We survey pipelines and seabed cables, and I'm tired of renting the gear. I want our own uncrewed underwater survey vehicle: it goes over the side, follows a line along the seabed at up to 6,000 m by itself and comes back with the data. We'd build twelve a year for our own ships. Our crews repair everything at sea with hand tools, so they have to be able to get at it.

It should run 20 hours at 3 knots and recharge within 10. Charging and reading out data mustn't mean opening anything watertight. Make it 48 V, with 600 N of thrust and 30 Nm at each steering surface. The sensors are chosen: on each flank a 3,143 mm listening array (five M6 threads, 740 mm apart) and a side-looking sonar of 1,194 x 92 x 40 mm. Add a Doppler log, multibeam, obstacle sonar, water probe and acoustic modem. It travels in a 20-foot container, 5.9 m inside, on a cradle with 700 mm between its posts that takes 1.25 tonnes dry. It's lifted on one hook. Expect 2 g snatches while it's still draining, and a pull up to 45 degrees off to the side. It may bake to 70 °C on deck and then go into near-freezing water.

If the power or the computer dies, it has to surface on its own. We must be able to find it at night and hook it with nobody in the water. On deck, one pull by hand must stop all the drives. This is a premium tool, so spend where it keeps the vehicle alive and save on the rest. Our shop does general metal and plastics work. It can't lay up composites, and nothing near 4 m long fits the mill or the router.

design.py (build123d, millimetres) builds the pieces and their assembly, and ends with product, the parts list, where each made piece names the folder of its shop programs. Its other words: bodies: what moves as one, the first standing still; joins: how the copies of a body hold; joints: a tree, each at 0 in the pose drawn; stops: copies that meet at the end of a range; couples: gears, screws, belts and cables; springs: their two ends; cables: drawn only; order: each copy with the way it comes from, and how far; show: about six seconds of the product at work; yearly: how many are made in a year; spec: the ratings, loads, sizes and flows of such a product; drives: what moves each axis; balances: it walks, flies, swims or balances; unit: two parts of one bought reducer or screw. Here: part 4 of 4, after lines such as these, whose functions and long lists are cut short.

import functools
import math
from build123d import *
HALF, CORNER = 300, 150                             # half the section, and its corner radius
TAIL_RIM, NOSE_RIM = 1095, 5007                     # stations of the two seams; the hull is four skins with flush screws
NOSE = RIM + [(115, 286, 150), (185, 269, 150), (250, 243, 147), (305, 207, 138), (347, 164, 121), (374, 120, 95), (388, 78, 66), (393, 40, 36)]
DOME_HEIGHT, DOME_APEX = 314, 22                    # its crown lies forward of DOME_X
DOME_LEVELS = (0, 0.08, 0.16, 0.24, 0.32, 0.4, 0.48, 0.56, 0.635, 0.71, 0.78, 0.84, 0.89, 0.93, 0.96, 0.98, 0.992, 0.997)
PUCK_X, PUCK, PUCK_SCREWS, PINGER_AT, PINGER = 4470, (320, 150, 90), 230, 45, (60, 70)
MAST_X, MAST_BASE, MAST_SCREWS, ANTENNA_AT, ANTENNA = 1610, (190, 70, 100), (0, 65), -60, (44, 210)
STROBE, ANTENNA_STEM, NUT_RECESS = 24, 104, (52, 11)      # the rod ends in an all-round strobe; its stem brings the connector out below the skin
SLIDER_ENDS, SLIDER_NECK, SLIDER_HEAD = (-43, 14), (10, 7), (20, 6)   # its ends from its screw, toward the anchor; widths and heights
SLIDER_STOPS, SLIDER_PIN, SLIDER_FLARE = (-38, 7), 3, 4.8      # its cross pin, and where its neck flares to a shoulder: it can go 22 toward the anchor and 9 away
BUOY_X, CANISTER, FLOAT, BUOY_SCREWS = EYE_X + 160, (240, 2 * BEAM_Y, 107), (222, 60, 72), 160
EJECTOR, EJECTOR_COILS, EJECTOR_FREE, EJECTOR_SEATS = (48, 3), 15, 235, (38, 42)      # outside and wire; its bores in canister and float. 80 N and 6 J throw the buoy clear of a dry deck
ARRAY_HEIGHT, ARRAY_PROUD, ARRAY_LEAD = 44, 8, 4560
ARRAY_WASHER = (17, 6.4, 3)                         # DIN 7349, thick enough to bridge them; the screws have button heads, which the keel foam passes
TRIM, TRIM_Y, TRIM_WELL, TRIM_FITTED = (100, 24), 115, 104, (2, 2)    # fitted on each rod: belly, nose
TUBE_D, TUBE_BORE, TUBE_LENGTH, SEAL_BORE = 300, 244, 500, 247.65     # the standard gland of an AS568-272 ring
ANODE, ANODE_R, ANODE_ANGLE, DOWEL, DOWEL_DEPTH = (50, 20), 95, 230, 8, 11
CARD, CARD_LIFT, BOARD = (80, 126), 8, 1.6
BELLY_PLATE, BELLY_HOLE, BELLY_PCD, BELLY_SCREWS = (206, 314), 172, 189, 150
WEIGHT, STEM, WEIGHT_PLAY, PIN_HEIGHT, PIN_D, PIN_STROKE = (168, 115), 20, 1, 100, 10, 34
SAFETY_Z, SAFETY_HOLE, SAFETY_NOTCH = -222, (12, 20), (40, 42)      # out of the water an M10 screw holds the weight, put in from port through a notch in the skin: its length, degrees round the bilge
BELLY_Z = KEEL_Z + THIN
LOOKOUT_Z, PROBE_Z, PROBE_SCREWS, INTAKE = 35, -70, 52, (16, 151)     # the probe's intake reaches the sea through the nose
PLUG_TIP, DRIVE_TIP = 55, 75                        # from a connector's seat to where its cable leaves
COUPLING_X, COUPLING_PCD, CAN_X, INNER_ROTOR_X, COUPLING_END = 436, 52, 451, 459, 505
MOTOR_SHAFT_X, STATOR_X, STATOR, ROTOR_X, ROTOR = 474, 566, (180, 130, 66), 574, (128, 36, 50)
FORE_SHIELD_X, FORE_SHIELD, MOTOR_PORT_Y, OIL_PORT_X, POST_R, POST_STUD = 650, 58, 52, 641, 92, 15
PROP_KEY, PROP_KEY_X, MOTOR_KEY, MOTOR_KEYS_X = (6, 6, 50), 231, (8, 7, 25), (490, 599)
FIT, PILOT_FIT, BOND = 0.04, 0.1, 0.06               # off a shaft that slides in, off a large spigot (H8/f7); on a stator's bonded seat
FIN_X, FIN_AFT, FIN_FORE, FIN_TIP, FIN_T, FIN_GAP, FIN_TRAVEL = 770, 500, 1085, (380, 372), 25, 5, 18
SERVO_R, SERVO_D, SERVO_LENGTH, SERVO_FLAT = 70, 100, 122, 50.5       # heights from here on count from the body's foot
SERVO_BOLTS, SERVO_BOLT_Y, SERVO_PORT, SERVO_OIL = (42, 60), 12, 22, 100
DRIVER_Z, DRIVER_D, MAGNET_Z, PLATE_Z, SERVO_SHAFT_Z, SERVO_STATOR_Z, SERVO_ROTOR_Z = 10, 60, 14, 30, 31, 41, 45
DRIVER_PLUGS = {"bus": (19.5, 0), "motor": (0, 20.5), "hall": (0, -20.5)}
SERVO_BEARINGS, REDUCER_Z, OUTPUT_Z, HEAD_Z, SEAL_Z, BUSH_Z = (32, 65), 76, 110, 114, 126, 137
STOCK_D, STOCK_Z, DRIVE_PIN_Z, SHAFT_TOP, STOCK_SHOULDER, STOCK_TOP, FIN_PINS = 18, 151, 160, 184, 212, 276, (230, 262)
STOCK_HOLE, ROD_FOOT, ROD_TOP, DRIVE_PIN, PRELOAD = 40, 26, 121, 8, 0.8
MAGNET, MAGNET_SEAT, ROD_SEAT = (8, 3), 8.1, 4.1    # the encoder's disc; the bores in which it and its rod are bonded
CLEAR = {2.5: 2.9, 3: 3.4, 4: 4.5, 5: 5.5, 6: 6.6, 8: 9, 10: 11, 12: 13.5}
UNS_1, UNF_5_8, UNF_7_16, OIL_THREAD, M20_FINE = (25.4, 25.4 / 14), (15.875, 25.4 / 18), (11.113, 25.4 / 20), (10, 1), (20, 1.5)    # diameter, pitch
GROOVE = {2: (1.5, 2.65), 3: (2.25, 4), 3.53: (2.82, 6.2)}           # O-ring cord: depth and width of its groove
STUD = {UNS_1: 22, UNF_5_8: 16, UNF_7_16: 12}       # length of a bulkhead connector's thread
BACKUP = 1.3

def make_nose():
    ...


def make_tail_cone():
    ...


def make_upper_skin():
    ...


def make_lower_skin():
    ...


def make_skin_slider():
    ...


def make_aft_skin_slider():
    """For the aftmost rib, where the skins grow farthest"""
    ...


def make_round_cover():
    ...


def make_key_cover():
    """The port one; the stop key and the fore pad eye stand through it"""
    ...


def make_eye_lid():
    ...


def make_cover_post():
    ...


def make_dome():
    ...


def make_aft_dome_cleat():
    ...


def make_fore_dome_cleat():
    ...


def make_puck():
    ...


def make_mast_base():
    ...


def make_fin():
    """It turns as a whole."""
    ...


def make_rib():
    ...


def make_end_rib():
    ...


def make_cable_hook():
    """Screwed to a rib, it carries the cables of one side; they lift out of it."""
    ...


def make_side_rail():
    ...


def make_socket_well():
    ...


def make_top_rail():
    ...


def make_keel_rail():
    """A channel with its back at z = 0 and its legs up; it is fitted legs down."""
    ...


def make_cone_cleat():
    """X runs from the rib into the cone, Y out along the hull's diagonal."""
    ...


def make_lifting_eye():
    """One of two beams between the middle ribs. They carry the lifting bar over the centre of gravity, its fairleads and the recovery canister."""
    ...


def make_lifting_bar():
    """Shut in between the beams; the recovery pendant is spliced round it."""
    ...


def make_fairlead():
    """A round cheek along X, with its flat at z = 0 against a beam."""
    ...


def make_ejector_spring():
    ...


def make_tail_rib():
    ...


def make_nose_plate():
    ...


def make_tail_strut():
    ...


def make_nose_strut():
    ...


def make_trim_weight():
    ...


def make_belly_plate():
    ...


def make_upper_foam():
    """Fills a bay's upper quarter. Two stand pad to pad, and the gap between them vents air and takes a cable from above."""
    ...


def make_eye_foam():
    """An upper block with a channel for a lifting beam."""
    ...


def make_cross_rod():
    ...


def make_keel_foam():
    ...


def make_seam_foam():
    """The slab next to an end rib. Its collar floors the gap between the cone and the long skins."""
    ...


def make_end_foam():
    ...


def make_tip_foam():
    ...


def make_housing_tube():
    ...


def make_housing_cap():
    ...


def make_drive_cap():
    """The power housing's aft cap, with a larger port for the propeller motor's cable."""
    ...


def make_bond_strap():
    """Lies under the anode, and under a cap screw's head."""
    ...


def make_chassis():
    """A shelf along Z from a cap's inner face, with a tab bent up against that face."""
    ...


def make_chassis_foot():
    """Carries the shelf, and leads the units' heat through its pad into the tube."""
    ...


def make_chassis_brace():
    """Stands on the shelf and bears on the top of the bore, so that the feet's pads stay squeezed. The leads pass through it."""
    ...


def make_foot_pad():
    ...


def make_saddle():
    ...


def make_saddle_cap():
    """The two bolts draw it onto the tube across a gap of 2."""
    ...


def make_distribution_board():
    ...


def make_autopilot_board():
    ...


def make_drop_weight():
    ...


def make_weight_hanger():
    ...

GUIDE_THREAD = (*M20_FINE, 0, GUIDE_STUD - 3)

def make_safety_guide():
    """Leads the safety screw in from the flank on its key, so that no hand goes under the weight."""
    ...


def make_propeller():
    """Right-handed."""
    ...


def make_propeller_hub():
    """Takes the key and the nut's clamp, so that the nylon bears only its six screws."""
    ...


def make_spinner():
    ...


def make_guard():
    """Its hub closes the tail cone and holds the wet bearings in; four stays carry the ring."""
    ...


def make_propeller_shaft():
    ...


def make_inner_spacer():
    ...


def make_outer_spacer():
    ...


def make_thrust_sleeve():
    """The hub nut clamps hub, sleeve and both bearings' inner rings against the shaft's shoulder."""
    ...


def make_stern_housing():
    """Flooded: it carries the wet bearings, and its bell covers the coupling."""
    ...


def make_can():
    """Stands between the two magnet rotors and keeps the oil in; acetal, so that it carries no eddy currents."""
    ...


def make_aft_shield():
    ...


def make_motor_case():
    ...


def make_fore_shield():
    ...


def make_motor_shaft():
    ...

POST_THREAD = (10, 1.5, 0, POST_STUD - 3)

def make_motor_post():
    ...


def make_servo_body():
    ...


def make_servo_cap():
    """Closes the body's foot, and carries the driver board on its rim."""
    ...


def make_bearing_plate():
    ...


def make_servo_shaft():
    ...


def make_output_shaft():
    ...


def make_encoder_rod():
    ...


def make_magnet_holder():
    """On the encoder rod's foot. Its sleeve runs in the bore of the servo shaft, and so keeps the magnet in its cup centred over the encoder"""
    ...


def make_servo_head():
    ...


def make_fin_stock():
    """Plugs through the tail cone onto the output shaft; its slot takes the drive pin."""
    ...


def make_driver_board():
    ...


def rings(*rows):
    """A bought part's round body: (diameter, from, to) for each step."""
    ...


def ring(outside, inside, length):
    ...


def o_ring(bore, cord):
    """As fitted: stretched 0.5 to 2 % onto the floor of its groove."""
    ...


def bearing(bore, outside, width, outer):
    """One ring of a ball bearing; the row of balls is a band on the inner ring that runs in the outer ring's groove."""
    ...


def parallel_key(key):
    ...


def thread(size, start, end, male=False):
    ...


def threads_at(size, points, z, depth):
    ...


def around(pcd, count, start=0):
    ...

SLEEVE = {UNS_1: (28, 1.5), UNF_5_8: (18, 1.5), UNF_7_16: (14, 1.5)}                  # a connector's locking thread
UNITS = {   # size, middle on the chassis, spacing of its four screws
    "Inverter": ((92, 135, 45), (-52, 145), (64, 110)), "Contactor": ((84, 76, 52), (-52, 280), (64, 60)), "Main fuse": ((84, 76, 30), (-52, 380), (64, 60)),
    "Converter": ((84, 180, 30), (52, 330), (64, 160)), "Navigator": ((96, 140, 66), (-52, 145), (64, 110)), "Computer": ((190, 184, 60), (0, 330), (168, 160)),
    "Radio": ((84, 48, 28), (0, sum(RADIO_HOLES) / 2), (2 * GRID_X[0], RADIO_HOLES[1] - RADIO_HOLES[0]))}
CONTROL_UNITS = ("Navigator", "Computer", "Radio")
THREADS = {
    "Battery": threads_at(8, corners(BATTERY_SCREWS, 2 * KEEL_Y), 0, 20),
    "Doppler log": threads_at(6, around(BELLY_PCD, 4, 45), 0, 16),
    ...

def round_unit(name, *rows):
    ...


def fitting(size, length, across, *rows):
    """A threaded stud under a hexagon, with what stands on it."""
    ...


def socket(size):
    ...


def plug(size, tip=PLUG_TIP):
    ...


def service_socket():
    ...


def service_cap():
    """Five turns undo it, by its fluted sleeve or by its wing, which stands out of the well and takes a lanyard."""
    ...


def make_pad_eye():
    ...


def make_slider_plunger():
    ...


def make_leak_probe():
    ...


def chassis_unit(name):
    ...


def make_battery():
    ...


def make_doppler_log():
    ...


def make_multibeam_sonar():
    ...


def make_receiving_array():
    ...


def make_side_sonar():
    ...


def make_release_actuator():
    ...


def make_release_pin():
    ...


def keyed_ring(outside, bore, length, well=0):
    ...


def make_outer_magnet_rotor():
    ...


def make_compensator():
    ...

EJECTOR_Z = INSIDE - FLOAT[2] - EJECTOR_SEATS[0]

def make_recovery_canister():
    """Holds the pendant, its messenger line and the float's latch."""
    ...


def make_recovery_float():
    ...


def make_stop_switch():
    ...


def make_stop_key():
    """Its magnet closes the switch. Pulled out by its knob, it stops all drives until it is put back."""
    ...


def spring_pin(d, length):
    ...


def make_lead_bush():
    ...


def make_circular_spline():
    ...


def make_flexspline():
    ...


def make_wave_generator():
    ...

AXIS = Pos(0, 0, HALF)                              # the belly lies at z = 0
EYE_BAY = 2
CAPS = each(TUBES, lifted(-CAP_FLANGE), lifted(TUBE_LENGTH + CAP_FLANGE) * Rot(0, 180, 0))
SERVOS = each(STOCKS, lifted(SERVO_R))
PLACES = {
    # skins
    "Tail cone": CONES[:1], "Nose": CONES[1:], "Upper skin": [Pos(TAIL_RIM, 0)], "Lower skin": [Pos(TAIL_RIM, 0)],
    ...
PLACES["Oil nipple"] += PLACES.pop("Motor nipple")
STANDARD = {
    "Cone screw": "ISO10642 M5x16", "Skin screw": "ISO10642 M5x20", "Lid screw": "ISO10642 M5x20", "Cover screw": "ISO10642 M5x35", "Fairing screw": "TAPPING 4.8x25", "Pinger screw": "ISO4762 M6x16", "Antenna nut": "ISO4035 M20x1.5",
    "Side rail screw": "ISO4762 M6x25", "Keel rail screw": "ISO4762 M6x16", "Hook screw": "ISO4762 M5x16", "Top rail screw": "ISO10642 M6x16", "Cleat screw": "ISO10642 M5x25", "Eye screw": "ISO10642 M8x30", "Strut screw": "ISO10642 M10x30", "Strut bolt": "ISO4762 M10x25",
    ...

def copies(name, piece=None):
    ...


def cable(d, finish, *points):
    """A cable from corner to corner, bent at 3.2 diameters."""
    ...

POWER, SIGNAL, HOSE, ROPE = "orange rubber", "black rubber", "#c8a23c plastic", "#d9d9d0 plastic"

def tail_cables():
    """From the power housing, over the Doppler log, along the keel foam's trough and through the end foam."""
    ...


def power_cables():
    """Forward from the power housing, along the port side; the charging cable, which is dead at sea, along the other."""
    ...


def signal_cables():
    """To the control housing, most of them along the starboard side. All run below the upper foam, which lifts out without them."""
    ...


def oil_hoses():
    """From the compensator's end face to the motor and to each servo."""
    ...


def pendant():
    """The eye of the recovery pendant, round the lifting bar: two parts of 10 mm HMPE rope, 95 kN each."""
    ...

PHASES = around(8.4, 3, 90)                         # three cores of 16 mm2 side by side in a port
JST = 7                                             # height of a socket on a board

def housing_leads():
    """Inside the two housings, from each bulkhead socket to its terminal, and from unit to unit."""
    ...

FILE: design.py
def motor_leads():
    """Each has slack, so that a shield or a cap can stand off while its leads are joined; in a servo they are flat ribbons."""
    polar = lambda r, angle: (r * math.cos(math.radians(angle)), r * math.sin(math.radians(angle)))

    def curled(d, finish, size, y, z, x, *way):
        return cable(d, finish, (FORE_SHIELD_X + FORE_SHIELD - STUD[size], y, z), (x, y, z), *[(x, *polar(*corner)) for corner in way], (STATOR_X + STATOR[2], *polar(*way[-1])))

    ways = (((58, 50), (58, 95), (74, 150)), ((50, -60), (50, -115), (74, -165)), ((74, -45), (74, -90), (74, -130)))
    leads = [curled(7, POWER, UNS_1, MOTOR_PORT_Y + y, z, 655, *way) for (y, z), way in zip(PHASES, ways)]
    leads.append(curled(3, SIGNAL, UNF_5_8, -MOTOR_PORT_Y, 0, 643, (40, 130), (40, 80), (40, 30), (72, 0)))
    for servo in SERVOS:
        def coiled(name, radius, start, *first):
            plug, low = DRIVER_PLUGS[name], DRIVER_Z + BOARD + JST + 4.4
            turn = [(*polar(radius, start + 60 * k), low + (first[-1][2] - low) * (1 - k / 6)) for k in range(1, 6)]
            return cable(1.3, SIGNAL, *[(servo * Pos(*point)).position for point in (*first, *turn, (*plug, low), (*plug, low - 4.4))])

        leads.append(coiled("bus", 25, 0, (SERVO_FLAT - STUD[UNF_7_16], 0, SERVO_PORT), (27, 0, SERVO_PORT)))
        leads += [coiled(name, radius, start, *[(*DRIVER_PLUGS[name], z) for z in (SERVO_STATOR_Z, PLATE_Z - 4.4)]) for name, radius, start in (("motor", 18, 90), ("hall", 13, -90))]
    return leads


# ================================================================ pieces
HULL_GREY, TITANIUM, STAINLESS, ACETAL = "#343c45 paint", "titanium grade 2", "stainless steel 316", "acetal (POM)"
MADE = {
    ("ABS", HULL_GREY): ["Nose", "Tail cone", "Upper skin", "Lower skin", "Round cover", "Key cover", "Eye lid", "Dome"],
    ("ABS", "black plastic"): ["Cover post"],
    ("PA12", HULL_GREY): ["Puck", "Mast base", "Propeller", "Spinner", "Guard"],
    ("PA12", "grey plastic"): ["Aft dome cleat", "Fore dome cleat"],
    ("phenolic laminate", HULL_GREY): ["Fin"],
    ("titanium grade 5", "titanium"): ["Side rail", "Lifting bar"],
    (TITANIUM, "titanium"): ["Rib", "End rib", "Top rail", "Keel rail", "Cone cleat", "Lifting eye", "Tail rib", "Tail strut", "Nose plate", "Nose strut", "Belly plate", "Cross rod", "Skin slider", "Aft skin slider",
                             "Propeller hub", "Propeller shaft", "Inner spacer", "Outer spacer", "Thrust sleeve", "Stern housing", "Aft shield", "Motor case", "Fore shield", "Motor post", "Servo body", "Servo head", "Output shaft", "Fin stock",
                             "Fairlead", "Safety guide"],
    (STAINLESS, "stainless steel"): ["Motor shaft", "Servo shaft", "Encoder rod", "Trim weight", "Ejector spring"],
    (ACETAL, "black plastic"): ["Cable hook", "Saddle", "Saddle cap", "Weight hanger", "Can", "Servo cap", "Socket well", "Chassis brace"],
    ("aluminium 7075-T6", "dark grey anodised aluminium"): ["Housing tube", "Housing cap", "Drive cap"],
    ("aluminium 5052-H32", "aluminium"): ["Chassis", "Bond strap"],
    ("aluminium 6061-T6", "aluminium"): ["Bearing plate", "Chassis foot"],
    ("mild steel S235", "zinc steel"): ["Drop weight"],
    ("FR4", "green plastic"): ["Driver board", "Distribution board", "Autopilot board"],
    ("phosphor bronze", "bronze"): ["Magnet holder"],
}
REDUCER, SERVO_MOTOR = "strain wave reducer size 17, 100:1, 31 Nm, with cross-roller output bearing", "frameless brushless motor 50 x 16, 24 V, 0.45 Nm at 2.3 A, 3.2 ohm, with Hall sensors"
MOTOR, COUPLING, RELEASE_UNIT = "frameless brushless motor 180 x 50, 48 V 3 kW, 40 Nm at 700 rpm, with Hall sensors", "magnetic coupling 65 Nm, sheathed", "oil-filled fail-safe linear actuator 24 V 6 W, 34 stroke, held out on 1 W and drawn in by a 300 N spring"
WET_BEARING, MOTOR_BEARING, SERVO_BEARING = "full ceramic ball bearing 6005, 25 x 47 x 12", "angular contact ball bearing 7206, 30 x 62 x 16", "open ball bearing 61901, 12 x 24 x 6"
RECOVERY, STOP = "pop-up recovery buoy, 6000 m, with acoustic latch, its own battery, 20 m messenger line and HMPE pendant", "magnetic reed stop switch 24 V 1 A, 6000 m, with pull-out key held by a detent"
MAST = "potted satellite, GNSS and radio antenna with all-round strobe on its own cell, 6000 m"
FOAM = "buoyancy module of syntactic foam, 0.50 g/cm3, 6000 m"
FACE, DARK, METAL = "#343c45 plastic", "black plastic", "titanium"
BOUGHT = {  # what it is sold as, finish, grams
    "Upper foam": (f"{FOAM}, 753 x 285 x 249", "#70757a plastic", 24400), "Eye foam": (f"{FOAM}, 753 x 285 x 249, with channel", "#70757a plastic", 22000), "Keel foam": (f"{FOAM}, 742 x 504 x 317", "#70757a plastic", 38700),
    "End foam": (f"{FOAM}, 536 x 536 x 88", "#70757a plastic", 10100), "Tip foam": (f"{FOAM}, 486 x 486 x 70", "#70757a plastic", 6400), "Seam foam": (f"{FOAM}, 571 x 571 x 97, with collar", "#70757a plastic", 11500),
    "Recovery canister": (RECOVERY, DARK, 2600), "Recovery float": (RECOVERY, "orange plastic", 450),
    "Battery": ("pressure-tolerant lithium-ion pack 48 V 5 kWh, oil-filled, with bladder, protection, 60 A fuse, thermistor and CAN", "#27496d plastic", 66000),
    "Inverter": ("brushless motor inverter 48 V 110 A with CAN and Hall inputs", "aluminium", 1100), "Contactor": ("DC contactor 150 A with precharge, coil 24 V 4 W", DARK, 450),
    "Main fuse": ("fuse block 58 V with bus bars, fuses of 125, 50 and 20 A, a charging diode and pilot terminals", DARK, 300), "Converter": ("DC converter 48 V to 24 V 500 W", "aluminium", 900),
    "Navigator": ("fibre-optic inertial navigation unit 24 V 8 W", "#27496d paint", 1600), "Computer": ("fanless mission computer with Ethernet switch and sonar receiver 24 V 40 W", "black paint", 2600),
    "Radio": ("GNSS receiver, satellite modem and UHF radio with triplexer and Ethernet 24 V 6 W", "aluminium", 220),
    "Doppler log": ("Doppler velocity log 500 kHz, 6000 m, 24 V 3 W", METAL, 8000), "Multibeam sonar": ("multibeam sonar head 400 kHz, 6000 m, 24 V 35 W", DARK, 9500),
    "Receiving array": ("synthetic aperture receiving array, polyurethane face, 6000 m, 24 V 15 W", "#48525c plastic", 8000), "Side sonar": ("side-looking sonar transducer 300 kHz, polyurethane face, 6000 m, 24 V 30 W", "#2a3138 plastic", 7000),
    "Array washer": ("thick washer DIN 7349, 17 x 6.4 x 3, A4", "stainless steel", 4.6),
    "Acoustic modem": ("acoustic modem and transponder 12 kHz, 6000 m, 24 V 20 W", METAL, 6500), "Obstacle sonar": ("forward-looking sonar, 6000 m, 24 V 10 W", DARK, 2600),
    "Sea probe": ("pumped conductivity, temperature and depth probe with intake tube, 6000 m, 24 V 3 W", METAL, 700), "Pinger": ("self-contained pinger with its own battery, 6000 m", DARK, 450),
    "Antenna": (MAST, FACE, 560), "Strobe": (MAST, "clear", 50), "Charging socket": ("wet-mate charging socket M20x1.5, 58 V 60 A with two pilots, 800 bar", METAL, 90), "Key cap": ("wet-mate shorting cap with winged locking sleeve, bridges two pilots", "red rubber", 30),
    "Data socket": ("wet-mate Ethernet socket M20x1.5, 8 poles, 1 Gbit/s, 800 bar", METAL, 90), "Data cap": ("wet-mate dummy cap with winged locking sleeve", DARK, 30),
    "Pad eye": ("forged pad eye 100 x 24, A4, working load 5 kN", "stainless steel", 125), "Slider plunger": ("ball plunger M5 x 12, A4, 8 to 14 N, with locking patch", "stainless steel", 1.2),
    "Slider pin": ("slotted spring pin 3 x 20, heavy, A4", "stainless steel", 0.7), "Leak probe": ("self-adhesive leak probe with two electrodes and keyed plug", "white plastic", 2),
    "Stop switch": (STOP, DARK, 120), "Stop key": (STOP, "red plastic", 20), "Compensator": ("spring oil compensator 0.35 litre, 0.7 bar, five outlets, with level gauge and filling coupling", DARK, 1000),
    "Release actuator": (RELEASE_UNIT, METAL, 520), "Release pin": (RELEASE_UNIT, "stainless steel", 55),
    "Drive socket": ("wet-mate bulkhead connector 1-14 UNS, 3 poles 125 A, 800 bar, with face seal", METAL, 160), "Drive plug": ("keyed wet-mate plug 3 poles 125 A with locking sleeve", "red rubber", 120),
    "Antenna socket": ("coaxial bulkhead connector 5/8-18 UNF, 50 ohm, 3 GHz, 800 bar, with face seal", METAL, 55),
    "Power socket": ("wet-mate bulkhead connector 5/8-18 UNF, 2 poles 80 A and 4 pilots, 800 bar, with face seal", METAL, 60), "Power plug": ("keyed wet-mate plug 80 A with locking sleeve", "red rubber", 40),
    "Signal socket": ("wet-mate bulkhead connector 5/8-18 UNF, 12 poles 10 A, 800 bar, with face seal", METAL, 55), "Signal plug": ("keyed wet-mate plug 12 poles 10 A with locking sleeve", DARK, 35),
    "Servo socket": ("wet-mate bulkhead connector 7/16-20 UNF, 4 poles 10 A, 800 bar, with face seal", METAL, 30), "Servo plug": ("keyed wet-mate plug 4 poles 10 A with locking sleeve", DARK, 22),
    "Antenna plug": ("keyed wet-mate coaxial plug with locking sleeve", DARK, 35), "Wave washer": ("bearing preload wave washer 23.8 x 20, 25 N", "steel", 0.2),
    "Relief valve": ("pressure relief valve 5/8-18 UNF with vacuum test port, opens at 0.3 bar from inside, 800 bar, with face seal", METAL, 50),
    "Vent plug": ("vacuum test plug 5/8-18 UNF, 800 bar, with face seal", METAL, 32), "Oil nipple": ("hose nipple M10x1 taper, for 6 mm hose", METAL, 11),
    "Backup ring": ("backup ring 8-272, NBR 90 Shore", "black rubber", 4), "Board spacer": ("nylon spacer 6 x 3.2 x 8", "white plastic", 0.2), "Foam washer": ("large washer 44 x 13.5 x 3, A4", "stainless steel", 33),
    "Trim washer": ("large washer 44 x 11 x 3, A4", "stainless steel", 34), "Anode": ("zinc anode 50 x 20, bored 6.6", "zinc", 275), "Fin pin": ("slotted spring pin 5 x 24, heavy, A4", HULL_GREY, 2.3),
    "Foot pad": ("self-adhesive thermal gap pad 5 thick, 3 W/mK, with glass-cloth slip face", "grey rubber", 70),
    "Motor stator": (MOTOR, "copper", 5600), "Motor rotor": (MOTOR, "steel", 3400), "Inner magnet rotor": (COUPLING, "stainless steel", 2300), "Outer magnet rotor": (COUPLING, "stainless steel", 2900),
    "Motor bearing inner": (MOTOR_BEARING, "steel", 70), "Motor bearing outer": (MOTOR_BEARING, "steel", 130), "Wet bearing inner": (WET_BEARING, "white plastic", 20), "Wet bearing outer": (WET_BEARING, "white plastic", 40),
    "Wave spring": ("bearing preload wave spring 61 x 51, 300 N", "steel", 8), "End washer": ("shaft end washer 32 x 6.6 x 3, A4", "stainless steel", 18),
    "Propeller key": ("parallel key DIN 6885 A 6x6x50, A4", "stainless steel", 14), "Motor key": ("parallel key DIN 6885 A 8x7x25, A4", "stainless steel", 10),
    "Servo stator": (SERVO_MOTOR, "copper", 150), "Servo rotor": (SERVO_MOTOR, "steel", 55), "Circular spline": (REDUCER, "steel", 440), "Flexspline": (REDUCER, "steel", 170), "Wave generator": (REDUCER, "steel", 70),
    "Servo bearing inner": (SERVO_BEARING, "steel", 4), "Servo bearing outer": (SERVO_BEARING, "steel", 7),
    "Lead bush": ("nylon cable bush 7 x 5 x 9, with collar", "white plastic", 0.2), "Encoder magnet": ("diametric disc magnet 8 x 3, N35H", "nickel", 1.1), "Lip seal": ("radial lip seal 18 x 30 x 7, FKM, pressure type for 5 bar", "black rubber", 5), "Stock bush": ("polymer sleeve bush 18 x 20 x 12", "#d8c98a plastic", 1),
}
ON_THE_SKIN = ("Cone screw", "Skin screw", "Cover screw", "Lid screw")


def pieces():
    listed = {name: {"folder": name.lower().replace(" ", "_"), "material": material, "finish": finish} for (material, finish), names in MADE.items() for name in names}
    listed |= {name: {"bought": size} | ({} if "ORING" in size else {"material": STAINLESS, "finish": HULL_GREY if name in ON_THE_SKIN else "stainless steel"}) for name, size in STANDARD.items()}
    listed |= {name: {"bought": sold, "finish": finish, "grams": grams} | ({"threads": THREADS[name]} if name in THREADS else {}) for name, (sold, finish, grams) in BOUGHT.items()}
    listed["Backup ring"]["material"], listed["Lip seal"]["material"], listed["Foot pad"]["material"] = "rubber NBR", "rubber FKM", "silicone"
    listed["Motor post"]["threads"] = [thread(POST_THREAD[:2], (0, 0, POST_THREAD[2]), (0, 0, POST_THREAD[3]), male=True)]
    listed["Safety guide"]["threads"] = [thread(GUIDE_THREAD[:2], (0, 0, GUIDE_THREAD[2]), (0, 0, GUIDE_THREAD[3]), male=True)]
    listed["Weight hanger"]["threads"] = [thread(M20_FINE, *[(0, d / 2, SAFETY_Z - BELLY_Z) for d in (BELLY_PLATE[0], BELLY_HOLE)])]
    listed["Fore shield"]["threads"] = threads_at(10, around(2 * POST_R, 4), FORE_SHIELD, -POST_STUD - 3)
    return listed


# ================================================================ links, joins and order of assembly
def named(name, part=0, of=1):
    """The names of a piece's copies, or of one share of them."""
    count = len(PLACES[name]) // of
    return [f"{name}-{k + 1}" for k in range(part * count, (part + 1) * count)]


def of_servo(k, *names):
    return [copy for name in names for copy in named(name, k, 4)]


def all_of(*names):
    return [copy for name in names for copy in named(name)]


def place_of(copy):
    name, number = copy.rsplit("-", 1)
    return AXIS * PLACES[name][int(number) - 1]


def way_of(copy, own=(0, 0, 1)):
    place = place_of(copy)
    return tuple(round(v, 5) + 0.0 for v in (place * Pos(own)).position - place.position)


def put(copies, way, travel):
    return [{"put": [copies] if isinstance(copies, str) else copies, "from": list(way), "travel": travel}]


def along(copies, travel, own=(0, 0, 1)):
    """Each copy comes along its own axis; those that share a direction go in one step."""
    ways = {}
    for copy in copies:
        ways.setdefault(way_of(copy, own), []).append(copy)
    return [step for way, same in ways.items() for step in put(same, way, travel)]


def group(name, first, *steps):
    return [{"group": name, "steps": [{"put": [first]}, *sum(steps, [])]}]


def stretched(*seals):
    return [{"put": [seal], "in_place": "opened"} for seal in seals]


FORE, AFT, UP, DOWN, BACK = (1, 0, 0), (-1, 0, 0), (0, 0, 1), (0, 0, -1), (0, 0, -1)


def servo_order(k):
    n, own = k + 1, lambda *names: of_servo(k, *names)
    out, inward = way_of(f"Servo body-{n}"), way_of(f"Servo body-{n}", BACK)
    lower, upper = zip(own("Servo bearing inner"), own("Servo bearing outer"))
    return (group(f"servo rotor {n}", f"Servo shaft-{n}", put(own("Servo rotor"), inward, 40), put(list(lower), inward, 15), put(list(upper), out, 35))
            + group(f"servo head {n}", f"Servo head-{n}", put(own("Lip seal"), inward, 25), put(own("Stock bush"), out, 35), stretched(*own("Servo head seal")))
            + group(f"servo cap {n}", f"Servo cap-{n}", stretched(*own("Servo cap seal")), put(own("Driver board"), out, 10), along(own("Driver screw"), 15))
            + group(f"bearing plate {n}", f"Bearing plate-{n}", put(own("Lead bush"), out, 12), put(own("Wave washer"), out, 12))
            + group(f"encoder rod {n}", f"Encoder rod-{n}", put(own("Magnet holder"), inward, 15), put(own("Encoder magnet"), inward, 10))
            + group(f"servo {n}", f"Servo body-{n}", put(own("Servo stator"), inward, 75), put(f"@servo rotor {n}", inward, 100), put(f"@bearing plate {n}", inward, 45), along(own("Plate screw"), 55),
                    put(own("Circular spline", "Flexspline", "Wave generator"), out, 55), along(own("Reducer screw"), 60), put(own("Output shaft"), out, 20), along(own("Output screw"), 80),
                    put(f"@servo head {n}", out, 80), along(own("Head screw"), 25), along(own("Drive pin"), 50), put(f"@encoder rod {n}", inward, 130),
                    along(own("Servo socket"), 20), put(f"@servo cap {n}", inward, 25), along(own("Servo cap screw"), 25), along([f"Oil nipple-{n}"], 15)))


def thruster_order():
    pair = lambda kind, n: [f"{kind} bearing inner-{n}", f"{kind} bearing outer-{n}"]
    return (group("motor rotor", "Motor shaft-1", along(["Motor key-2"], 15, FORE), put("Motor rotor-1", AFT, 160), put(pair("Motor", 1), AFT, 80), put(pair("Motor", 2), FORE, 20))
            + group("aft shield", "Aft shield-1", stretched("Aft shield seal-1")) + group("can", "Can-1", stretched("Can seal-1"))
            + group("fore shield", "Fore shield-1", stretched("Fore shield seal-1"), put("Wave spring-1", AFT, 40), along(["Drive socket-2", named("Signal socket")[-1]], 25))
            + group("propeller shaft", "Propeller shaft-1", put("Outer magnet rotor-1", FORE, 15), along(named("Coupling screw"), 25))
            + group("stern", "Stern housing-1", put("@propeller shaft", FORE, 360), put(pair("Wet", 2), AFT, 250), put(["Inner spacer-1", "Outer spacer-1"], AFT, 240), put(pair("Wet", 1), AFT, 190))
            + group("thruster", "Motor case-1", put("Motor stator-1", FORE, 110), put("@aft shield", AFT, 25), put("@motor rotor", FORE, 200), put("@fore shield", FORE, 40), along(named("Shield screw"), 60),
                    along(["Motor key-1"], 15, FORE), put("Inner magnet rotor-1", AFT, 40), put("End washer-1", AFT, 20), along(["End screw-1"], 35), put("@can", AFT, 75), put("@stern", AFT, 80),
                    along(named("Case screw"), 45), along(named("Motor post"), 20), along(["Oil nipple-5"], 15)))


def tail_order():
    return group("tail", "Tail rib-1", *[put(f"@servo {k + 1}", AFT, 40) for k in range(4)], along(named("Servo bolt"), 30), put(named("Tail strut"), FORE, 20), along(named("Strut bolt", 0, 2), 35),
                 put("Compensator-1", AFT, 20), along(named("Compensator screw"), 35), put("@thruster", AFT, 150), along(named("Post screw"), 35),
                 along(["Drive plug-2", named("Signal plug")[-1]], 150), along(named("Servo plug"), 30), put("Tip foam-1", FORE, 270), put("End foam-1", FORE, 200), put("Seam foam-1", FORE, 110))


def on_cap(cap, *names):
    """The copies that stand on one of the four housing caps."""
    return [copy for copy in all_of(*names) if abs(place_of(copy).position.X - CAPS[cap].position.X) < 1]


CAP_COPIES, COVER_COPIES = all_of("Drive cap", "Housing cap"), all_of("Key cover", "Round cover")


def housing_order(k):
    units = [f"{name}-1" for name in UNITS if (name in CONTROL_UNITS) == k]
    screws = (named("Unit screw")[:16], named("Unit screw")[16:])[k]
    dressed = lambda cap: (stretched(*named("Backup ring", cap, 4), *named("Housing seal", cap, 4)) + along(on_cap(cap, "Drive socket", "Power socket", "Signal socket", "Antenna socket", "Vent plug", "Relief valve", "Bond strap"), 25)
                           + along(named("Anode", cap, 4), 25) + along(named("Anode screw", cap, 4), 35) + along(named("Leak probe", cap, 4), 10))
    return (group(f"aft cap {k + 1}", CAP_COPIES[2 * k], dressed(2 * k), along([f"Cap dowel-{k + 1}"], 15), put(f"Chassis-{k + 1}", FORE, 20), along(named("Chassis screw", k, 2), 20),
                  put(named("Chassis foot", k, 2), DOWN, 20), along(named("Foot screw", k, 2), 20), put(named("Foot pad", k, 2), DOWN, 60),
                  put(f"Chassis brace-{k + 1}", UP, 20), along(named("Brace screw", k, 2), 20), put(units, UP, 20), along(screws, 20),
                  put(named("Board spacer", k, 2), UP, 15), put(("Distribution board-1", "Autopilot board-1")[k], UP, 15), along(named("Board screw", k, 2), 25))
            + group(f"fore cap {k + 1}", CAP_COPIES[2 * k + 1], dressed(2 * k + 1))
            + group(f"housing {k + 1}", f"Housing tube-{k + 1}", put(f"@aft cap {k + 1}", AFT, 470), put(f"@fore cap {k + 1}", FORE, 35), along(named("Cap screw", k, 2), 65),
                    along(on_cap(2, "Antenna plug", "Signal plug"), 25) * k))      # once the control housing is in its place, a battery stands too close behind these and their cables' bends

def stacked(weights, count, travel):
    """The trim weights of two rods, layer by layer."""
    return [step for k in range(count) for step in along(weights[k::count], travel)]


def order():
    blocks = named("Upper foam")[:2 * EYE_BAY] + named("Eye foam") + named("Upper foam")[2 * EYE_BAY:]
    foam = [group(f"foam {k + 1}", f"Cross rod-{k + 1}", along(blocks[2 * k:2 * k + 2], 290, (0, 1, 0))) for k in range(5)]
    weights, nuts, in_belly = named("Trim weight"), named("Trim nut"), 2 * TRIM_FITTED[0]
    return [*sum((servo_order(k) for k in range(4)), []), *thruster_order(), *tail_order(), *housing_order(0), *housing_order(1), *sum(foam, []),
            *group("top rail", "Top rail-1", put("Acoustic modem-1", UP, 40), along(named("Sensor screw")[:2], 25), along(["Signal plug-1"], 25)),
            *group("nose plate", "Nose plate-1", put(["Obstacle sonar-1", "Sea probe-1"], FORE, 20), along(named("Sensor screw")[2:], 25),
                   along(named("Nose trim rod"), 20), stacked(weights[in_belly:], TRIM_FITTED[1], 100), along(nuts[6:], 60)),
            *group("keel foam", "Keel foam-1", along(named("Belly trim rod"), 320), along(named("Trim washer"), 190), along(nuts[:4], 190), stacked(weights[:in_belly], TRIM_FITTED[0], 180), along(nuts[4:6], 120)),
            *group("lifting eye", "Lifting eye-2", along(["Lifting bar-1"], 20), put("Recovery canister-1", (0, 1, 0), 20), put("Lifting eye-1", (0, 1, 0), 20), along(named("Canister screw"), 30),
                   put(named("Fairlead"), UP, 30), along(named("Fairlead screw"), 30)),
            *group("buoy", "Recovery float-1", put("Eye lid-1", UP, 20), along(named("Lid screw"), 25)),
            *[step for k, name in enumerate(("Data socket-1", "Charging socket-1")) for step in group(f"well {k + 1}", f"Socket well-{k + 1}", along([name], 75), along([f"Service nut-{k + 2}"], 20))],
            *group("propeller", "Propeller-1", put("Propeller hub-1", FORE, 110), along(named("Propeller washer"), 20), along(named("Propeller screw"), 70)),
            *group("Doppler log", "Belly plate-1", put("Doppler log-1", UP, 70), along(named("Flange screw", 0, 2), 30)),
            *group("release", "Belly plate-2", put("Weight hanger-1", UP, 20), along(named("Flange screw", 1, 2), 30), put("Drop weight-1", DOWN, 190), along(["Release actuator-1", "Release pin-1"], 90)),
            *group("dome", "Dome-1", put(["Aft dome cleat-1", "Fore dome cleat-1"], DOWN, 40)),
            *group("puck", "Puck-1", put("Pinger-1", UP, 90), along(["Pinger screw-1"], 25)), *group("mast", "Mast base-1", put(["Antenna-1", "Strobe-1"], UP, 140), along(["Antenna nut-1"], 50)),
            *[step for k in range(2) for step in group(f"cover {k + 1}", COVER_COPIES[k], along(named("Cover post", k, 2), 20))],
            *group("upper skin", "Upper skin-1", put("@dome", UP, 20), put("@puck", UP, 20), put("@mast", UP, 40), along(named("Fairing screw"), 30), along(["Antenna plug-1"], 25)),
            {"put": ["Rib-2"]}, *put(named("Keel rail"), DOWN, 60), *put(["Rib-1", "Rib-3", "Rib-4", *named("End rib")], UP, 60),
            *put("Side rail-1", (0, 1, 0), 40), *put("Side rail-2", (0, -1, 0), 40), *along(all_of("Side rail screw", "Keel rail screw"), 35), *put(named("Cable hook"), FORE, 20), *along(named("Hook screw"), 25),
            *along(all_of("Aft skin slider", "Skin slider"), 50, FORE), *along(named("Slider pin"), 20), *along(named("Slider plunger"), 15), *along(named("Pad eye"), 20), *along(named("Pad eye screw"), 20),
            *along(all_of("Receiving array", "Side sonar"), 90), *along(named("Array washer"), 20), *along(all_of("Array screw", "Sonar screw"), 40), *along(["Stop switch-1"], 35), *along(["Service nut-1"], 20),
            *put("@well 1", (0, 1, 0), 75), *put("@well 2", (0, -1, 0), 75), *along(named("Well screw"), 25), *along(["Data cap-1", "Key cap-1"], 45), *along(["Safety screw-1"], 50),
            *put(named("Cone cleat", 0, 2), AFT, 20), *put(named("Cone cleat", 1, 2), FORE, 20), *along(named("Cleat screw"), 35),
            *put("@tail", AFT, 90), *put(named("Nose strut"), FORE, 20), *along(named("Strut screw"), 40),
            *put("Seam foam-2", FORE, 270), *put("End foam-2", FORE, 170), *put("Tip foam-2", FORE, 80), *put("@nose plate", FORE, 30), *along(named("Strut bolt", 1, 2), 35),
            *put(all_of("Saddle", "Battery", "Multibeam sonar"), UP, 620), *put("@keel foam", UP, 620), *put("@Doppler log", UP, 620), *put("@release", UP, 620), *along(all_of("Saddle screw", "Battery screw", "Belly screw"), 70),
            *along(["Safety guide-1"], 20), *put(named("Keel rod"), UP, 320), *along(all_of("Foam washer", "Keel washer"), 45), *along(named("Rod nut"), 45),
            *put("@housing 1", UP, 600), *put("@housing 2", UP, 600), *put(named("Saddle cap"), UP, 430), *along(named("Saddle bolt"), 80),
            *along(on_cap(0, "Drive plug", "Signal plug"), 80), *[step for cap in (1, 3) for step in along(on_cap(cap, "Antenna plug", "Power plug", "Signal plug"), 25)],
            *put("@foam 3", UP, 280), *put("@lifting eye", UP, 130), *along(named("Eye screw"), 40), *[step for k in (1, 2, 4, 5) for step in put(f"@foam {k}", UP, 280)],
            *along(named("Rod screw"), 45), *put("@top rail", UP, 60), *along(named("Top rail screw"), 25),
            *put("Lower skin-1", DOWN, 310), *put("@upper skin", UP, 560), *put("@cover 1", (0, 1, 0), 40), *put("@cover 2", (0, -1, 0), 40), *along(all_of("Skin screw", "Cover screw"), 45),
            *put("Ejector spring-1", UP, 130), *put("@buoy", UP, 90), *along(["Stop key-1"], 70),
            *put("Nose-1", FORE, 330), *put("Tail cone-1", AFT, 950), *along(named("Cone screw"), 25),
            *put("Guard-1", AFT, 190), *along(named("Guard washer"), 20), *along(named("Guard screw"), 45), *put("Thrust sleeve-1", AFT, 175), *along(["Propeller key-1"], 15, FORE), *put("@propeller", AFT, 140),
            *put("Hub washer-1", AFT, 40), *put("Hub nut-1", AFT, 40), *put("Spinner-1", AFT, 40), *along(["Spinner washer-1"], 160), *along(["Spinner screw-1"], 190),
            *along(named("Fin stock"), 70), *along(named("Stock screw"), 110), *along(named("Fin"), 110, (0, 1, 0)), *along(named("Fin pin"), 35)]


FINS = ["upper starboard fin", "lower starboard fin", "lower port fin", "upper port fin"]


def bodies():
    listed = {"hull": [], "release pin": ["Release pin-1"], "drop weight": ["Drop weight-1"], "buoy": all_of("Recovery float", "Eye lid", "Lid screw"), "stop key": ["Stop key-1"],
              "propeller": all_of("Propeller", "Propeller hub", "Propeller washer", "Propeller screw", "Spinner", "Spinner washer", "Spinner screw", "Propeller key", "Hub washer", "Hub nut", "Thrust sleeve", "Propeller shaft", "Wet bearing inner", "Inner spacer", "Outer magnet rotor",
                                  "Coupling screw", "Inner magnet rotor", "End washer", "End screw", "Motor rotor", "Motor shaft", "Motor key", "Motor bearing inner")}
    for k, fin in enumerate(FINS):
        listed[fin] = of_servo(k, "Fin", "Fin pin", "Fin stock", "Stock screw", "Output shaft", "Output screw", "Drive pin", "Encoder rod", "Magnet holder", "Encoder magnet", "Flexspline")
        listed[f"{fin} rotor"] = of_servo(k, "Servo shaft", "Servo rotor", "Servo bearing inner", "Wave generator")
    return listed


def joins():
    """Frameless stators and rotors are bonded with retaining compound, as their makers ask."""
    listed = [["Aft dome cleat-1", "Dome-1", "glue"], ["Fore dome cleat-1", "Dome-1", "glue"], ["Motor stator-1", "Motor case-1", "glue"], ["Motor rotor-1", "Motor shaft-1", "glue"],
              ["Propeller key-1", "Propeller shaft-1", "press"]]
    listed += [[copy, "Motor shaft-1", "press"] for copy in all_of("Motor key", "Motor bearing inner")]
    listed += [[post, COVER_COPIES[k // 2], "glue"] for k, post in enumerate(named("Cover post"))]
    for k in range(2):
        listed += [[f"Saddle cap-{2 * k + 1}", CAP_COPIES[2 * k], "clamp"], [f"Saddle cap-{2 * k + 2}", f"Housing tube-{k + 1}", "clamp"], [f"Cap dowel-{k + 1}", CAP_COPIES[2 * k], "press"]]
    listed += [[pin, slider, "press"] for pin, slider in zip(named("Slider pin"), all_of("Aft skin slider", "Skin slider"))]
    listed += [[probe, cap, "glue"] for probe, cap in zip(named("Leak probe"), CAP_COPIES)]
    listed += [[pad, foot, "glue"] for pad, foot in zip(named("Foot pad"), named("Chassis foot"))]
    for k in range(4):
        for a, b, how in (("Servo stator", "Servo body", "glue"), ("Servo rotor", "Servo shaft", "glue"), ("Wave generator", "Servo shaft", "glue"), ("Servo bearing inner", "Servo shaft", "press"), ("Drive pin", "Output shaft", "press"), ("Fin pin", "Fin stock", "press"),
                          ("Encoder rod", "Output shaft", "glue"), ("Magnet holder", "Encoder rod", "glue"), ("Encoder magnet", "Magnet holder", "glue"),
                          ("Lip seal", "Servo head", "press"), ("Stock bush", "Servo head", "press"), ("Lead bush", "Bearing plate", "press")):
            listed += [[copy, f"{b}-{k + 1}", how] for copy in of_servo(k, a)]
    return listed


def joint(name, kind, copy, **more):
    return {"name": name, "type": kind, "on": "hull", "moves": name, "at": [round(v, 3) for v in place_of(copy).position], "axis": list(way_of(copy)), **more}


def steer(turns, *angles, seconds=1.1, **more):
    return {"move": {"propeller": 360 * turns, **dict(zip(FINS, (a * FIN_TRAVEL for a in angles))), **more}, "seconds": seconds, "steady": True}


if __name__ == "__main__":
    assembly = Compound(children=[
        *copies("Tail cone", make_tail_cone()),  # Tail cone
        *copies("Nose", make_nose()),  # Nose
        *copies("Upper skin", make_upper_skin()),  # Upper skin
        *copies("Lower skin", make_lower_skin()),  # Lower skin
        *copies("Cone screw"),  # Cone screw
        *copies("Skin screw"),  # Skin screw
        *copies("Skin slider", make_skin_slider()),  # Skin slider
        *copies("Aft skin slider", make_aft_skin_slider()),  # Aft skin slider
        *copies("Slider plunger", make_slider_plunger()),  # Slider plunger
        *copies("Slider pin", spring_pin(SLIDER_PIN, SLIDER_HEAD[0])),  # Slider pin
        *copies("Key cover", make_key_cover()),  # Key cover
        *copies("Round cover", make_round_cover()),  # Round cover
        *copies("Cover post", make_cover_post()),  # Cover post
        *copies("Cover screw"),  # Cover screw
        *copies("Eye lid", make_eye_lid()),  # Eye lid
        *copies("Lid screw"),  # Lid screw
        *copies("Dome", make_dome()),  # Dome
        *copies("Aft dome cleat", make_aft_dome_cleat()),  # Aft dome cleat
        *copies("Fore dome cleat", make_fore_dome_cleat()),  # Fore dome cleat
        *copies("Puck", make_puck()),  # Puck
        *copies("Mast base", make_mast_base()),  # Mast base
        *copies("Fairing screw"),  # Fairing screw
        *copies("Pinger", round_unit("Pinger", (PINGER[0], 0, PINGER[1]))),  # Pinger
        *copies("Pinger screw"),  # Pinger screw
        *copies("Antenna", rings((SLEEVE[UNF_5_8][0], -ANTENNA_STEM - 30, -ANTENNA_STEM), (M20_FINE[0], -ANTENNA_STEM, 0), (ANTENNA[0], 0, ANTENNA[1] - STROBE))),  # Antenna
        *copies("Strobe", rings((ANTENNA[0], 0, STROBE))),  # Strobe
        *copies("Antenna nut"),  # Antenna nut
        *copies("Antenna plug", plug(UNF_5_8)),  # Antenna plug
        *copies("Rib", make_rib()),  # Rib
        *copies("End rib", make_end_rib()),  # End rib
        *copies("Side rail", make_side_rail()),  # Side rail
        *copies("Top rail", make_top_rail()),  # Top rail
        *copies("Keel rail", make_keel_rail()),  # Keel rail
        *copies("Side rail screw"),  # Side rail screw
        *copies("Keel rail screw"),  # Keel rail screw
        *copies("Cable hook", make_cable_hook()),  # Cable hook
        *copies("Hook screw"),  # Hook screw
        *copies("Top rail screw"),  # Top rail screw
        *copies("Cone cleat", make_cone_cleat()),  # Cone cleat
        *copies("Cleat screw"),  # Cleat screw
        *copies("Lifting eye", make_lifting_eye()),  # Lifting eye
        *copies("Lifting bar", make_lifting_bar()),  # Lifting bar
        *copies("Fairlead", make_fairlead()),  # Fairlead
        *copies("Fairlead screw"),  # Fairlead screw
        *copies("Pad eye", make_pad_eye()),  # Pad eye
        *copies("Pad eye screw"),  # Pad eye screw
        *copies("Recovery canister", make_recovery_canister()),  # Recovery canister
        *copies("Recovery float", make_recovery_float()),  # Recovery float
        *copies("Ejector spring", make_ejector_spring()),  # Ejector spring
        *copies("Canister screw"),  # Canister screw
        *copies("Eye screw"),  # Eye screw
        *copies("Tail rib", make_tail_rib()),  # Tail rib
        *copies("Tail strut", make_tail_strut()),  # Tail strut
        *copies("Nose plate", make_nose_plate()),  # Nose plate
        *copies("Nose strut", make_nose_strut()),  # Nose strut
        *copies("Strut screw"),  # Strut screw
        *copies("Strut bolt"),  # Strut bolt
        *copies("Trim weight", make_trim_weight()),  # Trim weight
        *copies("Belly trim rod"),  # Belly trim rod
        *copies("Nose trim rod"),  # Nose trim rod
        *copies("Trim washer", ring(44, CLEAR[10], 3)),  # Trim washer
        *copies("Trim nut"),  # Trim nut
        *copies("Belly plate", make_belly_plate()),  # Belly plate
        *copies("Belly screw"),  # Belly screw
        *copies("Flange screw"),  # Flange screw
        *copies("Upper foam", make_upper_foam()),  # Upper foam
        *copies("Eye foam", make_eye_foam()),  # Eye foam
        *copies("Keel foam", make_keel_foam()),  # Keel foam
        *copies("End foam", make_end_foam()),  # End foam
        *copies("Tip foam", make_tip_foam()),  # Tip foam
        *copies("Seam foam", make_seam_foam()),  # Seam foam
        *copies("Cross rod", make_cross_rod()),  # Cross rod
        *copies("Rod screw"),  # Rod screw
        *copies("Keel rod"),  # Keel rod
        *copies("Foam washer", ring(44, CLEAR[12], 3)),  # Foam washer
        *copies("Keel washer"),  # Keel washer
        *copies("Rod nut"),  # Rod nut
        *copies("Housing tube", make_housing_tube()),  # Housing tube
        *copies("Housing cap", make_housing_cap()),  # Housing cap
        *copies("Drive cap", make_drive_cap()),  # Drive cap
        *copies("Cap dowel"),  # Cap dowel
        *copies("Bond strap", make_bond_strap()),  # Bond strap
        *copies("Anode", ring(ANODE[0], CLEAR[6], ANODE[1])),  # Anode
        *copies("Anode screw"),  # Anode screw
        *copies("Cap screw"),  # Cap screw
        *copies("Housing seal", o_ring(SEAL_BORE, 3.53)),  # Housing seal
        *copies("Backup ring", ring(SEAL_BORE, SEAL_BORE - 2 * GROOVE[3.53][0], BACKUP)),  # Backup ring
        *copies("Vent plug", fitting(UNF_5_8, STUD[UNF_5_8], 22)),  # Vent plug
        *copies("Relief valve", fitting(UNF_5_8, STUD[UNF_5_8], 22, (20, 10, 24))),  # Relief valve
        *copies("Leak probe", make_leak_probe()),  # Leak probe
        *copies("Drive socket", socket(UNS_1)),  # Drive socket
        *copies("Drive plug", plug(UNS_1, DRIVE_TIP)),  # Drive plug
        *copies("Antenna socket", socket(UNF_5_8)),  # Antenna socket
        *copies("Power socket", socket(UNF_5_8)),  # Power socket
        *copies("Power plug", plug(UNF_5_8)),  # Power plug
        *copies("Signal socket", socket(UNF_5_8)),  # Signal socket
        *copies("Signal plug", plug(UNF_5_8)),  # Signal plug
        *copies("Chassis", make_chassis()),  # Chassis
        *copies("Chassis screw"),  # Chassis screw
        *copies("Chassis foot", make_chassis_foot()),  # Chassis foot
        *copies("Foot pad", make_foot_pad()),  # Foot pad
        *copies("Foot screw"),  # Foot screw
        *copies("Chassis brace", make_chassis_brace()),  # Chassis brace
        *copies("Brace screw"),  # Brace screw
        *copies("Inverter", chassis_unit("Inverter")),  # Inverter
        *copies("Contactor", chassis_unit("Contactor")),  # Contactor
        *copies("Main fuse", chassis_unit("Main fuse")),  # Main fuse
        *copies("Converter", chassis_unit("Converter")),  # Converter
        *copies("Navigator", chassis_unit("Navigator")),  # Navigator
        *copies("Computer", chassis_unit("Computer")),  # Computer
        *copies("Radio", chassis_unit("Radio")),  # Radio
        *copies("Unit screw"),  # Unit screw
        *copies("Distribution board", make_distribution_board()),  # Distribution board
        *copies("Autopilot board", make_autopilot_board()),  # Autopilot board
        *copies("Board spacer", ring(6, 3.2, CARD_LIFT)),  # Board spacer
        *copies("Board screw"),  # Board screw
        *copies("Saddle", make_saddle()),  # Saddle
        *copies("Saddle cap", make_saddle_cap()),  # Saddle cap
        *copies("Saddle screw"),  # Saddle screw
        *copies("Saddle bolt"),  # Saddle bolt
        *copies("Battery", make_battery()),  # Battery
        *copies("Battery screw"),  # Battery screw
        *copies("Doppler log", make_doppler_log()),  # Doppler log
        *copies("Multibeam sonar", make_multibeam_sonar()),  # Multibeam sonar
        *copies("Receiving array", make_receiving_array()),  # Receiving array
        *copies("Array washer", ring(*ARRAY_WASHER)),  # Array washer
        *copies("Array screw"),  # Array screw
        *copies("Side sonar", make_side_sonar()),  # Side sonar
        *copies("Sonar screw"),  # Sonar screw
        *copies("Acoustic modem", round_unit("Acoustic modem", (SLEEVE[UNF_5_8][0], -30, -10), (24, -10, 0), (140, 0, 30), (110, 30, 180), (134, 180, 250))),  # Acoustic modem
        *copies("Obstacle sonar", round_unit("Obstacle sonar", (100, 0, 60), (120, 60, 130))),  # Obstacle sonar
        *copies("Sea probe", round_unit("Sea probe", (PROBE_SCREWS + 14, 0, 20), (50, 20, 90), (INTAKE[0], 90, INTAKE[1]))),  # Sea probe
        *copies("Sensor screw"),  # Sensor screw
        *copies("Socket well", make_socket_well()),  # Socket well
        *copies("Well screw"),  # Well screw
        *copies("Charging socket", service_socket()),  # Charging socket
        *copies("Key cap", service_cap()),  # Key cap
        *copies("Data socket", service_socket()),  # Data socket
        *copies("Data cap", service_cap()),  # Data cap
        *copies("Stop switch", make_stop_switch()),  # Stop switch
        *copies("Stop key", make_stop_key()),  # Stop key
        *copies("Service nut"),  # Service nut
        *copies("Safety screw"),  # Safety screw
        *copies("Safety guide", make_safety_guide()),  # Safety guide
        *copies("Weight hanger", make_weight_hanger()),  # Weight hanger
        *copies("Release actuator", make_release_actuator()),  # Release actuator
        *copies("Release pin", make_release_pin()),  # Release pin
        *copies("Drop weight", make_drop_weight()),  # Drop weight
        *copies("Spinner", make_spinner()),  # Spinner
        *copies("Spinner washer"),  # Spinner washer
        *copies("Spinner screw"),  # Spinner screw
        *copies("Propeller", make_propeller()),  # Propeller
        *copies("Propeller hub", make_propeller_hub()),  # Propeller hub
        *copies("Propeller washer"),  # Propeller washer
        *copies("Propeller screw"),  # Propeller screw
        *copies("Propeller key", parallel_key(PROP_KEY)),  # Propeller key
        *copies("Hub washer"),  # Hub washer
        *copies("Hub nut"),  # Hub nut
        *copies("Thrust sleeve", make_thrust_sleeve()),  # Thrust sleeve
        *copies("Guard", make_guard()),  # Guard
        *copies("Guard washer"),  # Guard washer
        *copies("Guard screw"),  # Guard screw
        *copies("Propeller shaft", make_propeller_shaft()),  # Propeller shaft
        *copies("Stern housing", make_stern_housing()),  # Stern housing
        *copies("Wet bearing inner", bearing(25, 47, 12, outer=False)),  # Wet bearing inner
        *copies("Wet bearing outer", bearing(25, 47, 12, outer=True)),  # Wet bearing outer
        *copies("Inner spacer", make_inner_spacer()),  # Inner spacer
        *copies("Outer spacer", make_outer_spacer()),  # Outer spacer
        *copies("Outer magnet rotor", make_outer_magnet_rotor()),  # Outer magnet rotor
        *copies("Coupling screw"),  # Coupling screw
        *copies("Can", make_can()),  # Can
        *copies("Can seal", o_ring(118, 3)),  # Can seal
        *copies("Inner magnet rotor", keyed_ring(106, 25, COUPLING_END - INNER_ROTOR_X, well=MOTOR_SHAFT_X - 1 - INNER_ROTOR_X)),  # Inner magnet rotor
        *copies("End washer", ring(32, CLEAR[6], 3)),  # End washer
        *copies("End screw"),  # End screw
        *copies("Aft shield", make_aft_shield()),  # Aft shield
        *copies("Aft shield seal", o_ring(174, 3)),  # Aft shield seal
        *copies("Motor case", make_motor_case()),  # Motor case
        *copies("Fore shield", make_fore_shield()),  # Fore shield
        *copies("Fore shield seal", o_ring(STATOR[0], 3)),  # Fore shield seal
        *copies("Case screw"),  # Case screw
        *copies("Shield screw"),  # Shield screw
        *copies("Motor stator", ring(*STATOR)),  # Motor stator
        *copies("Motor rotor", keyed_ring(*ROTOR)),  # Motor rotor
        *copies("Motor shaft", make_motor_shaft()),  # Motor shaft
        *copies("Motor key", parallel_key(MOTOR_KEY)),  # Motor key
        *copies("Motor bearing inner", bearing(30, 62, 16, outer=False)),  # Motor bearing inner
        *copies("Motor bearing outer", bearing(30, 62, 16, outer=True)),  # Motor bearing outer
        *copies("Wave spring", ring(61, 51, 3)),  # Wave spring
        *copies("Motor post", make_motor_post()),  # Motor post
        *copies("Post screw"),  # Post screw
        *copies("Compensator", make_compensator()),  # Compensator
        *copies("Compensator screw"),  # Compensator screw
        *copies("Fin", make_fin()),  # Fin
        *copies("Fin pin", spring_pin(5, 24)),  # Fin pin
        *copies("Fin stock", make_fin_stock()),  # Fin stock
        *copies("Stock screw"),  # Stock screw
        *copies("Servo body", make_servo_body()),  # Servo body
        *copies("Servo bolt"),  # Servo bolt
        *copies("Servo cap", make_servo_cap()),  # Servo cap
        *copies("Servo cap seal", o_ring(64, 2)),  # Servo cap seal
        *copies("Servo cap screw"),  # Servo cap screw
        *copies("Driver board", make_driver_board()),  # Driver board
        *copies("Driver screw"),  # Driver screw
        *copies("Bearing plate", make_bearing_plate()),  # Bearing plate
        *copies("Wave washer", ring(23.8, 20, PRELOAD)),  # Wave washer
        *copies("Lead bush", make_lead_bush()),  # Lead bush
        *copies("Plate screw"),  # Plate screw
        *copies("Servo stator", ring(50, 30, SERVO_BEARINGS[1] - SERVO_STATOR_Z)),  # Servo stator
        *copies("Servo rotor", ring(29, 14, 16)),  # Servo rotor
        *copies("Servo shaft", make_servo_shaft()),  # Servo shaft
        *copies("Servo bearing inner", bearing(12, 24, 6, outer=False)),  # Servo bearing inner
        *copies("Servo bearing outer", bearing(12, 24, 6, outer=True)),  # Servo bearing outer
        *copies("Circular spline", make_circular_spline()),  # Circular spline
        *copies("Flexspline", make_flexspline()),  # Flexspline
        *copies("Wave generator", make_wave_generator()),  # Wave generator
        *copies("Reducer screw"),  # Reducer screw
        *copies("Output shaft", make_output_shaft()),  # Output shaft
        *copies("Output screw"),  # Output screw
        *copies("Drive pin"),  # Drive pin
        *copies("Encoder rod", make_encoder_rod()),  # Encoder rod
        *copies("Magnet holder", make_magnet_holder()),  # Magnet holder
        *copies("Encoder magnet", rings((MAGNET[0], 0, MAGNET[1]))),  # Encoder magnet
        *copies("Servo head", make_servo_head()),  # Servo head
        *copies("Servo head seal", o_ring(82, 2)),  # Servo head seal
        *copies("Head screw"),  # Head screw
        *copies("Lip seal", ring(30, STOCK_D - FIT, 7)),  # Lip seal
        *copies("Stock bush", ring(20, STOCK_D + FIT, 12)),  # Stock bush
        *copies("Servo socket", socket(UNF_7_16)),  # Servo socket
        *copies("Servo plug", plug(UNF_7_16)),  # Servo plug
        *copies("Oil nipple", fitting(OIL_THREAD, 9, 13, (6, 10, 24))),  # Oil nipple
    ])

product = {
    "name": "SubVex uncrewed underwater vehicle",
    "yearly": 12,
    "balances": True,
    "pieces": pieces(),
    "bodies": bodies(),
    "joins": joins(),
    "joints": [joint("propeller", "hinge", "Propeller-1"),
               *[joint(fin, "hinge", f"Output shaft-{k + 1}", range=[-FIN_TRAVEL, FIN_TRAVEL]) for k, fin in enumerate(FINS)],
               *[joint(f"{fin} rotor", "hinge", f"Servo shaft-{k + 1}") for k, fin in enumerate(FINS)],
               joint("release pin", "slide", "Release pin-1", range=[0, PIN_STROKE]),
               joint("drop weight", "slide", "Drop weight-1", range=[-200, WEIGHT_PLAY], after={"release pin": PIN_STROKE}, comes_out=True),
               joint("buoy", "slide", "Recovery float-1", range=[0, 150], holds_by=["Recovery canister-1", "Recovery float-1"], comes_out=True),
               joint("stop key", "slide", "Stop key-1", range=[0, 70], holds_by=["Stop switch-1", "Stop key-1"], comes_out=True)],
    "couples": [{"follows": f"{fin} rotor", "drive": fin, "ratio": -100, "between": of_servo(k, "Wave generator", "Flexspline"), "unit": True} for k, fin in enumerate(FINS)],
    "stops": [{"joint": "drop weight", "at": WEIGHT_PLAY, "between": ["Drop weight-1", "Weight hanger-1"]},
              {"joint": "buoy", "at": 0, "between": ["Recovery float-1", "Recovery canister-1"]}, {"joint": "stop key", "at": 0, "between": ["Stop key-1", "Stop switch-1"]}],
    "springs": [{"copy": "Ejector spring-1", "from": ["hull", [BUOY_X, 0, HALF + EJECTOR_Z]], "to": ["buoy", [BUOY_X, 0, HALF + EJECTOR_Z + sum(EJECTOR_SEATS)]]}],
    "drives": [{"joint": "propeller", "by": ["Motor stator-1", "Motor rotor-1"], "rated": 40, "peak": 60, "speed": 700 * 6, "brake": False},
               *[{"joint": fin, "by": of_servo(k, "Servo stator", "Servo rotor"), "rated": 30, "peak": 34, "speed": 30, "brake": False} for k, fin in enumerate(FINS)],
               {"joint": "release pin", "by": ["Release actuator-1", "Release pin-1"], "rated": 300, "peak": 300, "speed": 8}],
    # 48 V, 102 A at peak: three packs (2 x 10 mm2 each) > main fuse (125 A) > contactor > inverter (110 A) > 125 A connectors > propeller motor, by the 22 mm cable (3 x 16 mm2);
    #   its Hall sensors come back by the 8 mm cable.
    # 48 V, 40 A: charging socket > fuse (50 A) and diode > packs, 2 x 6 mm2 all the way. The key cap bridges the socket's pilots, which run through the fuse block and each pack's cable
    #   and wake the packs; without it their terminals are dead. Each pack's other two pilots are its CAN line, which goes on from the fuse block to the distribution board.
    # 24 V, 20 A: main fuse > converter > distribution board, which fuses and feeds
    #   the four driver boards (2.6 A each at peak, with CAN), each with its motor, Hall sensors and encoder;
    #   the control housing (9 A): autopilot board, navigator, radio and computer, which feeds each sensor through its own cable;
    #   the contactor's coil, and on a fuse of its own the release actuator (0.25 A each).
    # The antenna reaches the radio by coaxial cable, plugs and socket. On deck the surveys are read off the computer by Ethernet, at the data socket behind the port cover.
    # Watch: each housing's board reads its two leak probes and the pressure, humidity and temperature inside. A leak, a lost vacuum or a pack's alarm ends the dive.
    # Stop: the magnetic switch, behind a resettable fuse, and the autopilot's optocoupler lie in series before the transistor that holds in the contactor and the fins' relay.
    #   When the key is pulled, or the watchdog resets the autopilot, all five drives lose power. The autopilot reads the switch, and starts again only on a new command.
    # Release: the pin stays in the weight only while the autopilot keeps it powered, whatever the stop key does. A command, a blown fuse, a flooded housing or flat packs
    #   let its spring draw it; a hold-up of four seconds bridges a reset. The safety screw goes into its guide before the vehicle is put to sleep, and holds the weight
    #   on deck; for a dive it is parked behind the starboard cover.
    # Recovery: on an acoustic call the latch lets the spring throw the buoy out with its lid. It pays out a line, by which the pendant is hauled to the crane's hook;
    #   tag lines on the two pad eyes keep the vehicle level and straight while it drains.
    # The pinger, the strobe and the buoy have their own batteries.
    "cables": tail_cables() + power_cables() + signal_cables() + oil_hoses() + housing_leads() + motor_leads() + pendant(),
    "order": order(),
    "show": [steer(2, 0, 0, 0, 0, seconds=0.8), steer(5, 1, 1, -1, -1), steer(8, 1, -1, -1, 1), steer(11, -1, -1, 1, 1), steer(14, 0, 0, 0, 0), steer(15, 0, 0, 0, 0, seconds=0.5, **{"release pin": PIN_STROKE}), {"move": {"drop weight": -200}, "seconds": 0.5},
             {"move": {"buoy": 150}, "seconds": 0.4}],
    "spec": {"grams": 1110000, "size": [NOSE_RIM + NOSE[-1][0], 2 * (HALF + ARRAY_PROUD), 2 * HALF + round(DOME_LEVELS[-1] * DOME_HEIGHT)], "volts": 48, "watts": 3300, "ip": 68,
             "loads": [{"joint": "propeller", "newton_metres": 40}, {"on": "Propeller-1", "newtons": 600, "way": list(FORE)}, *[{"joint": fin, "newton_metres": 30} for fin in FINS]]},
}
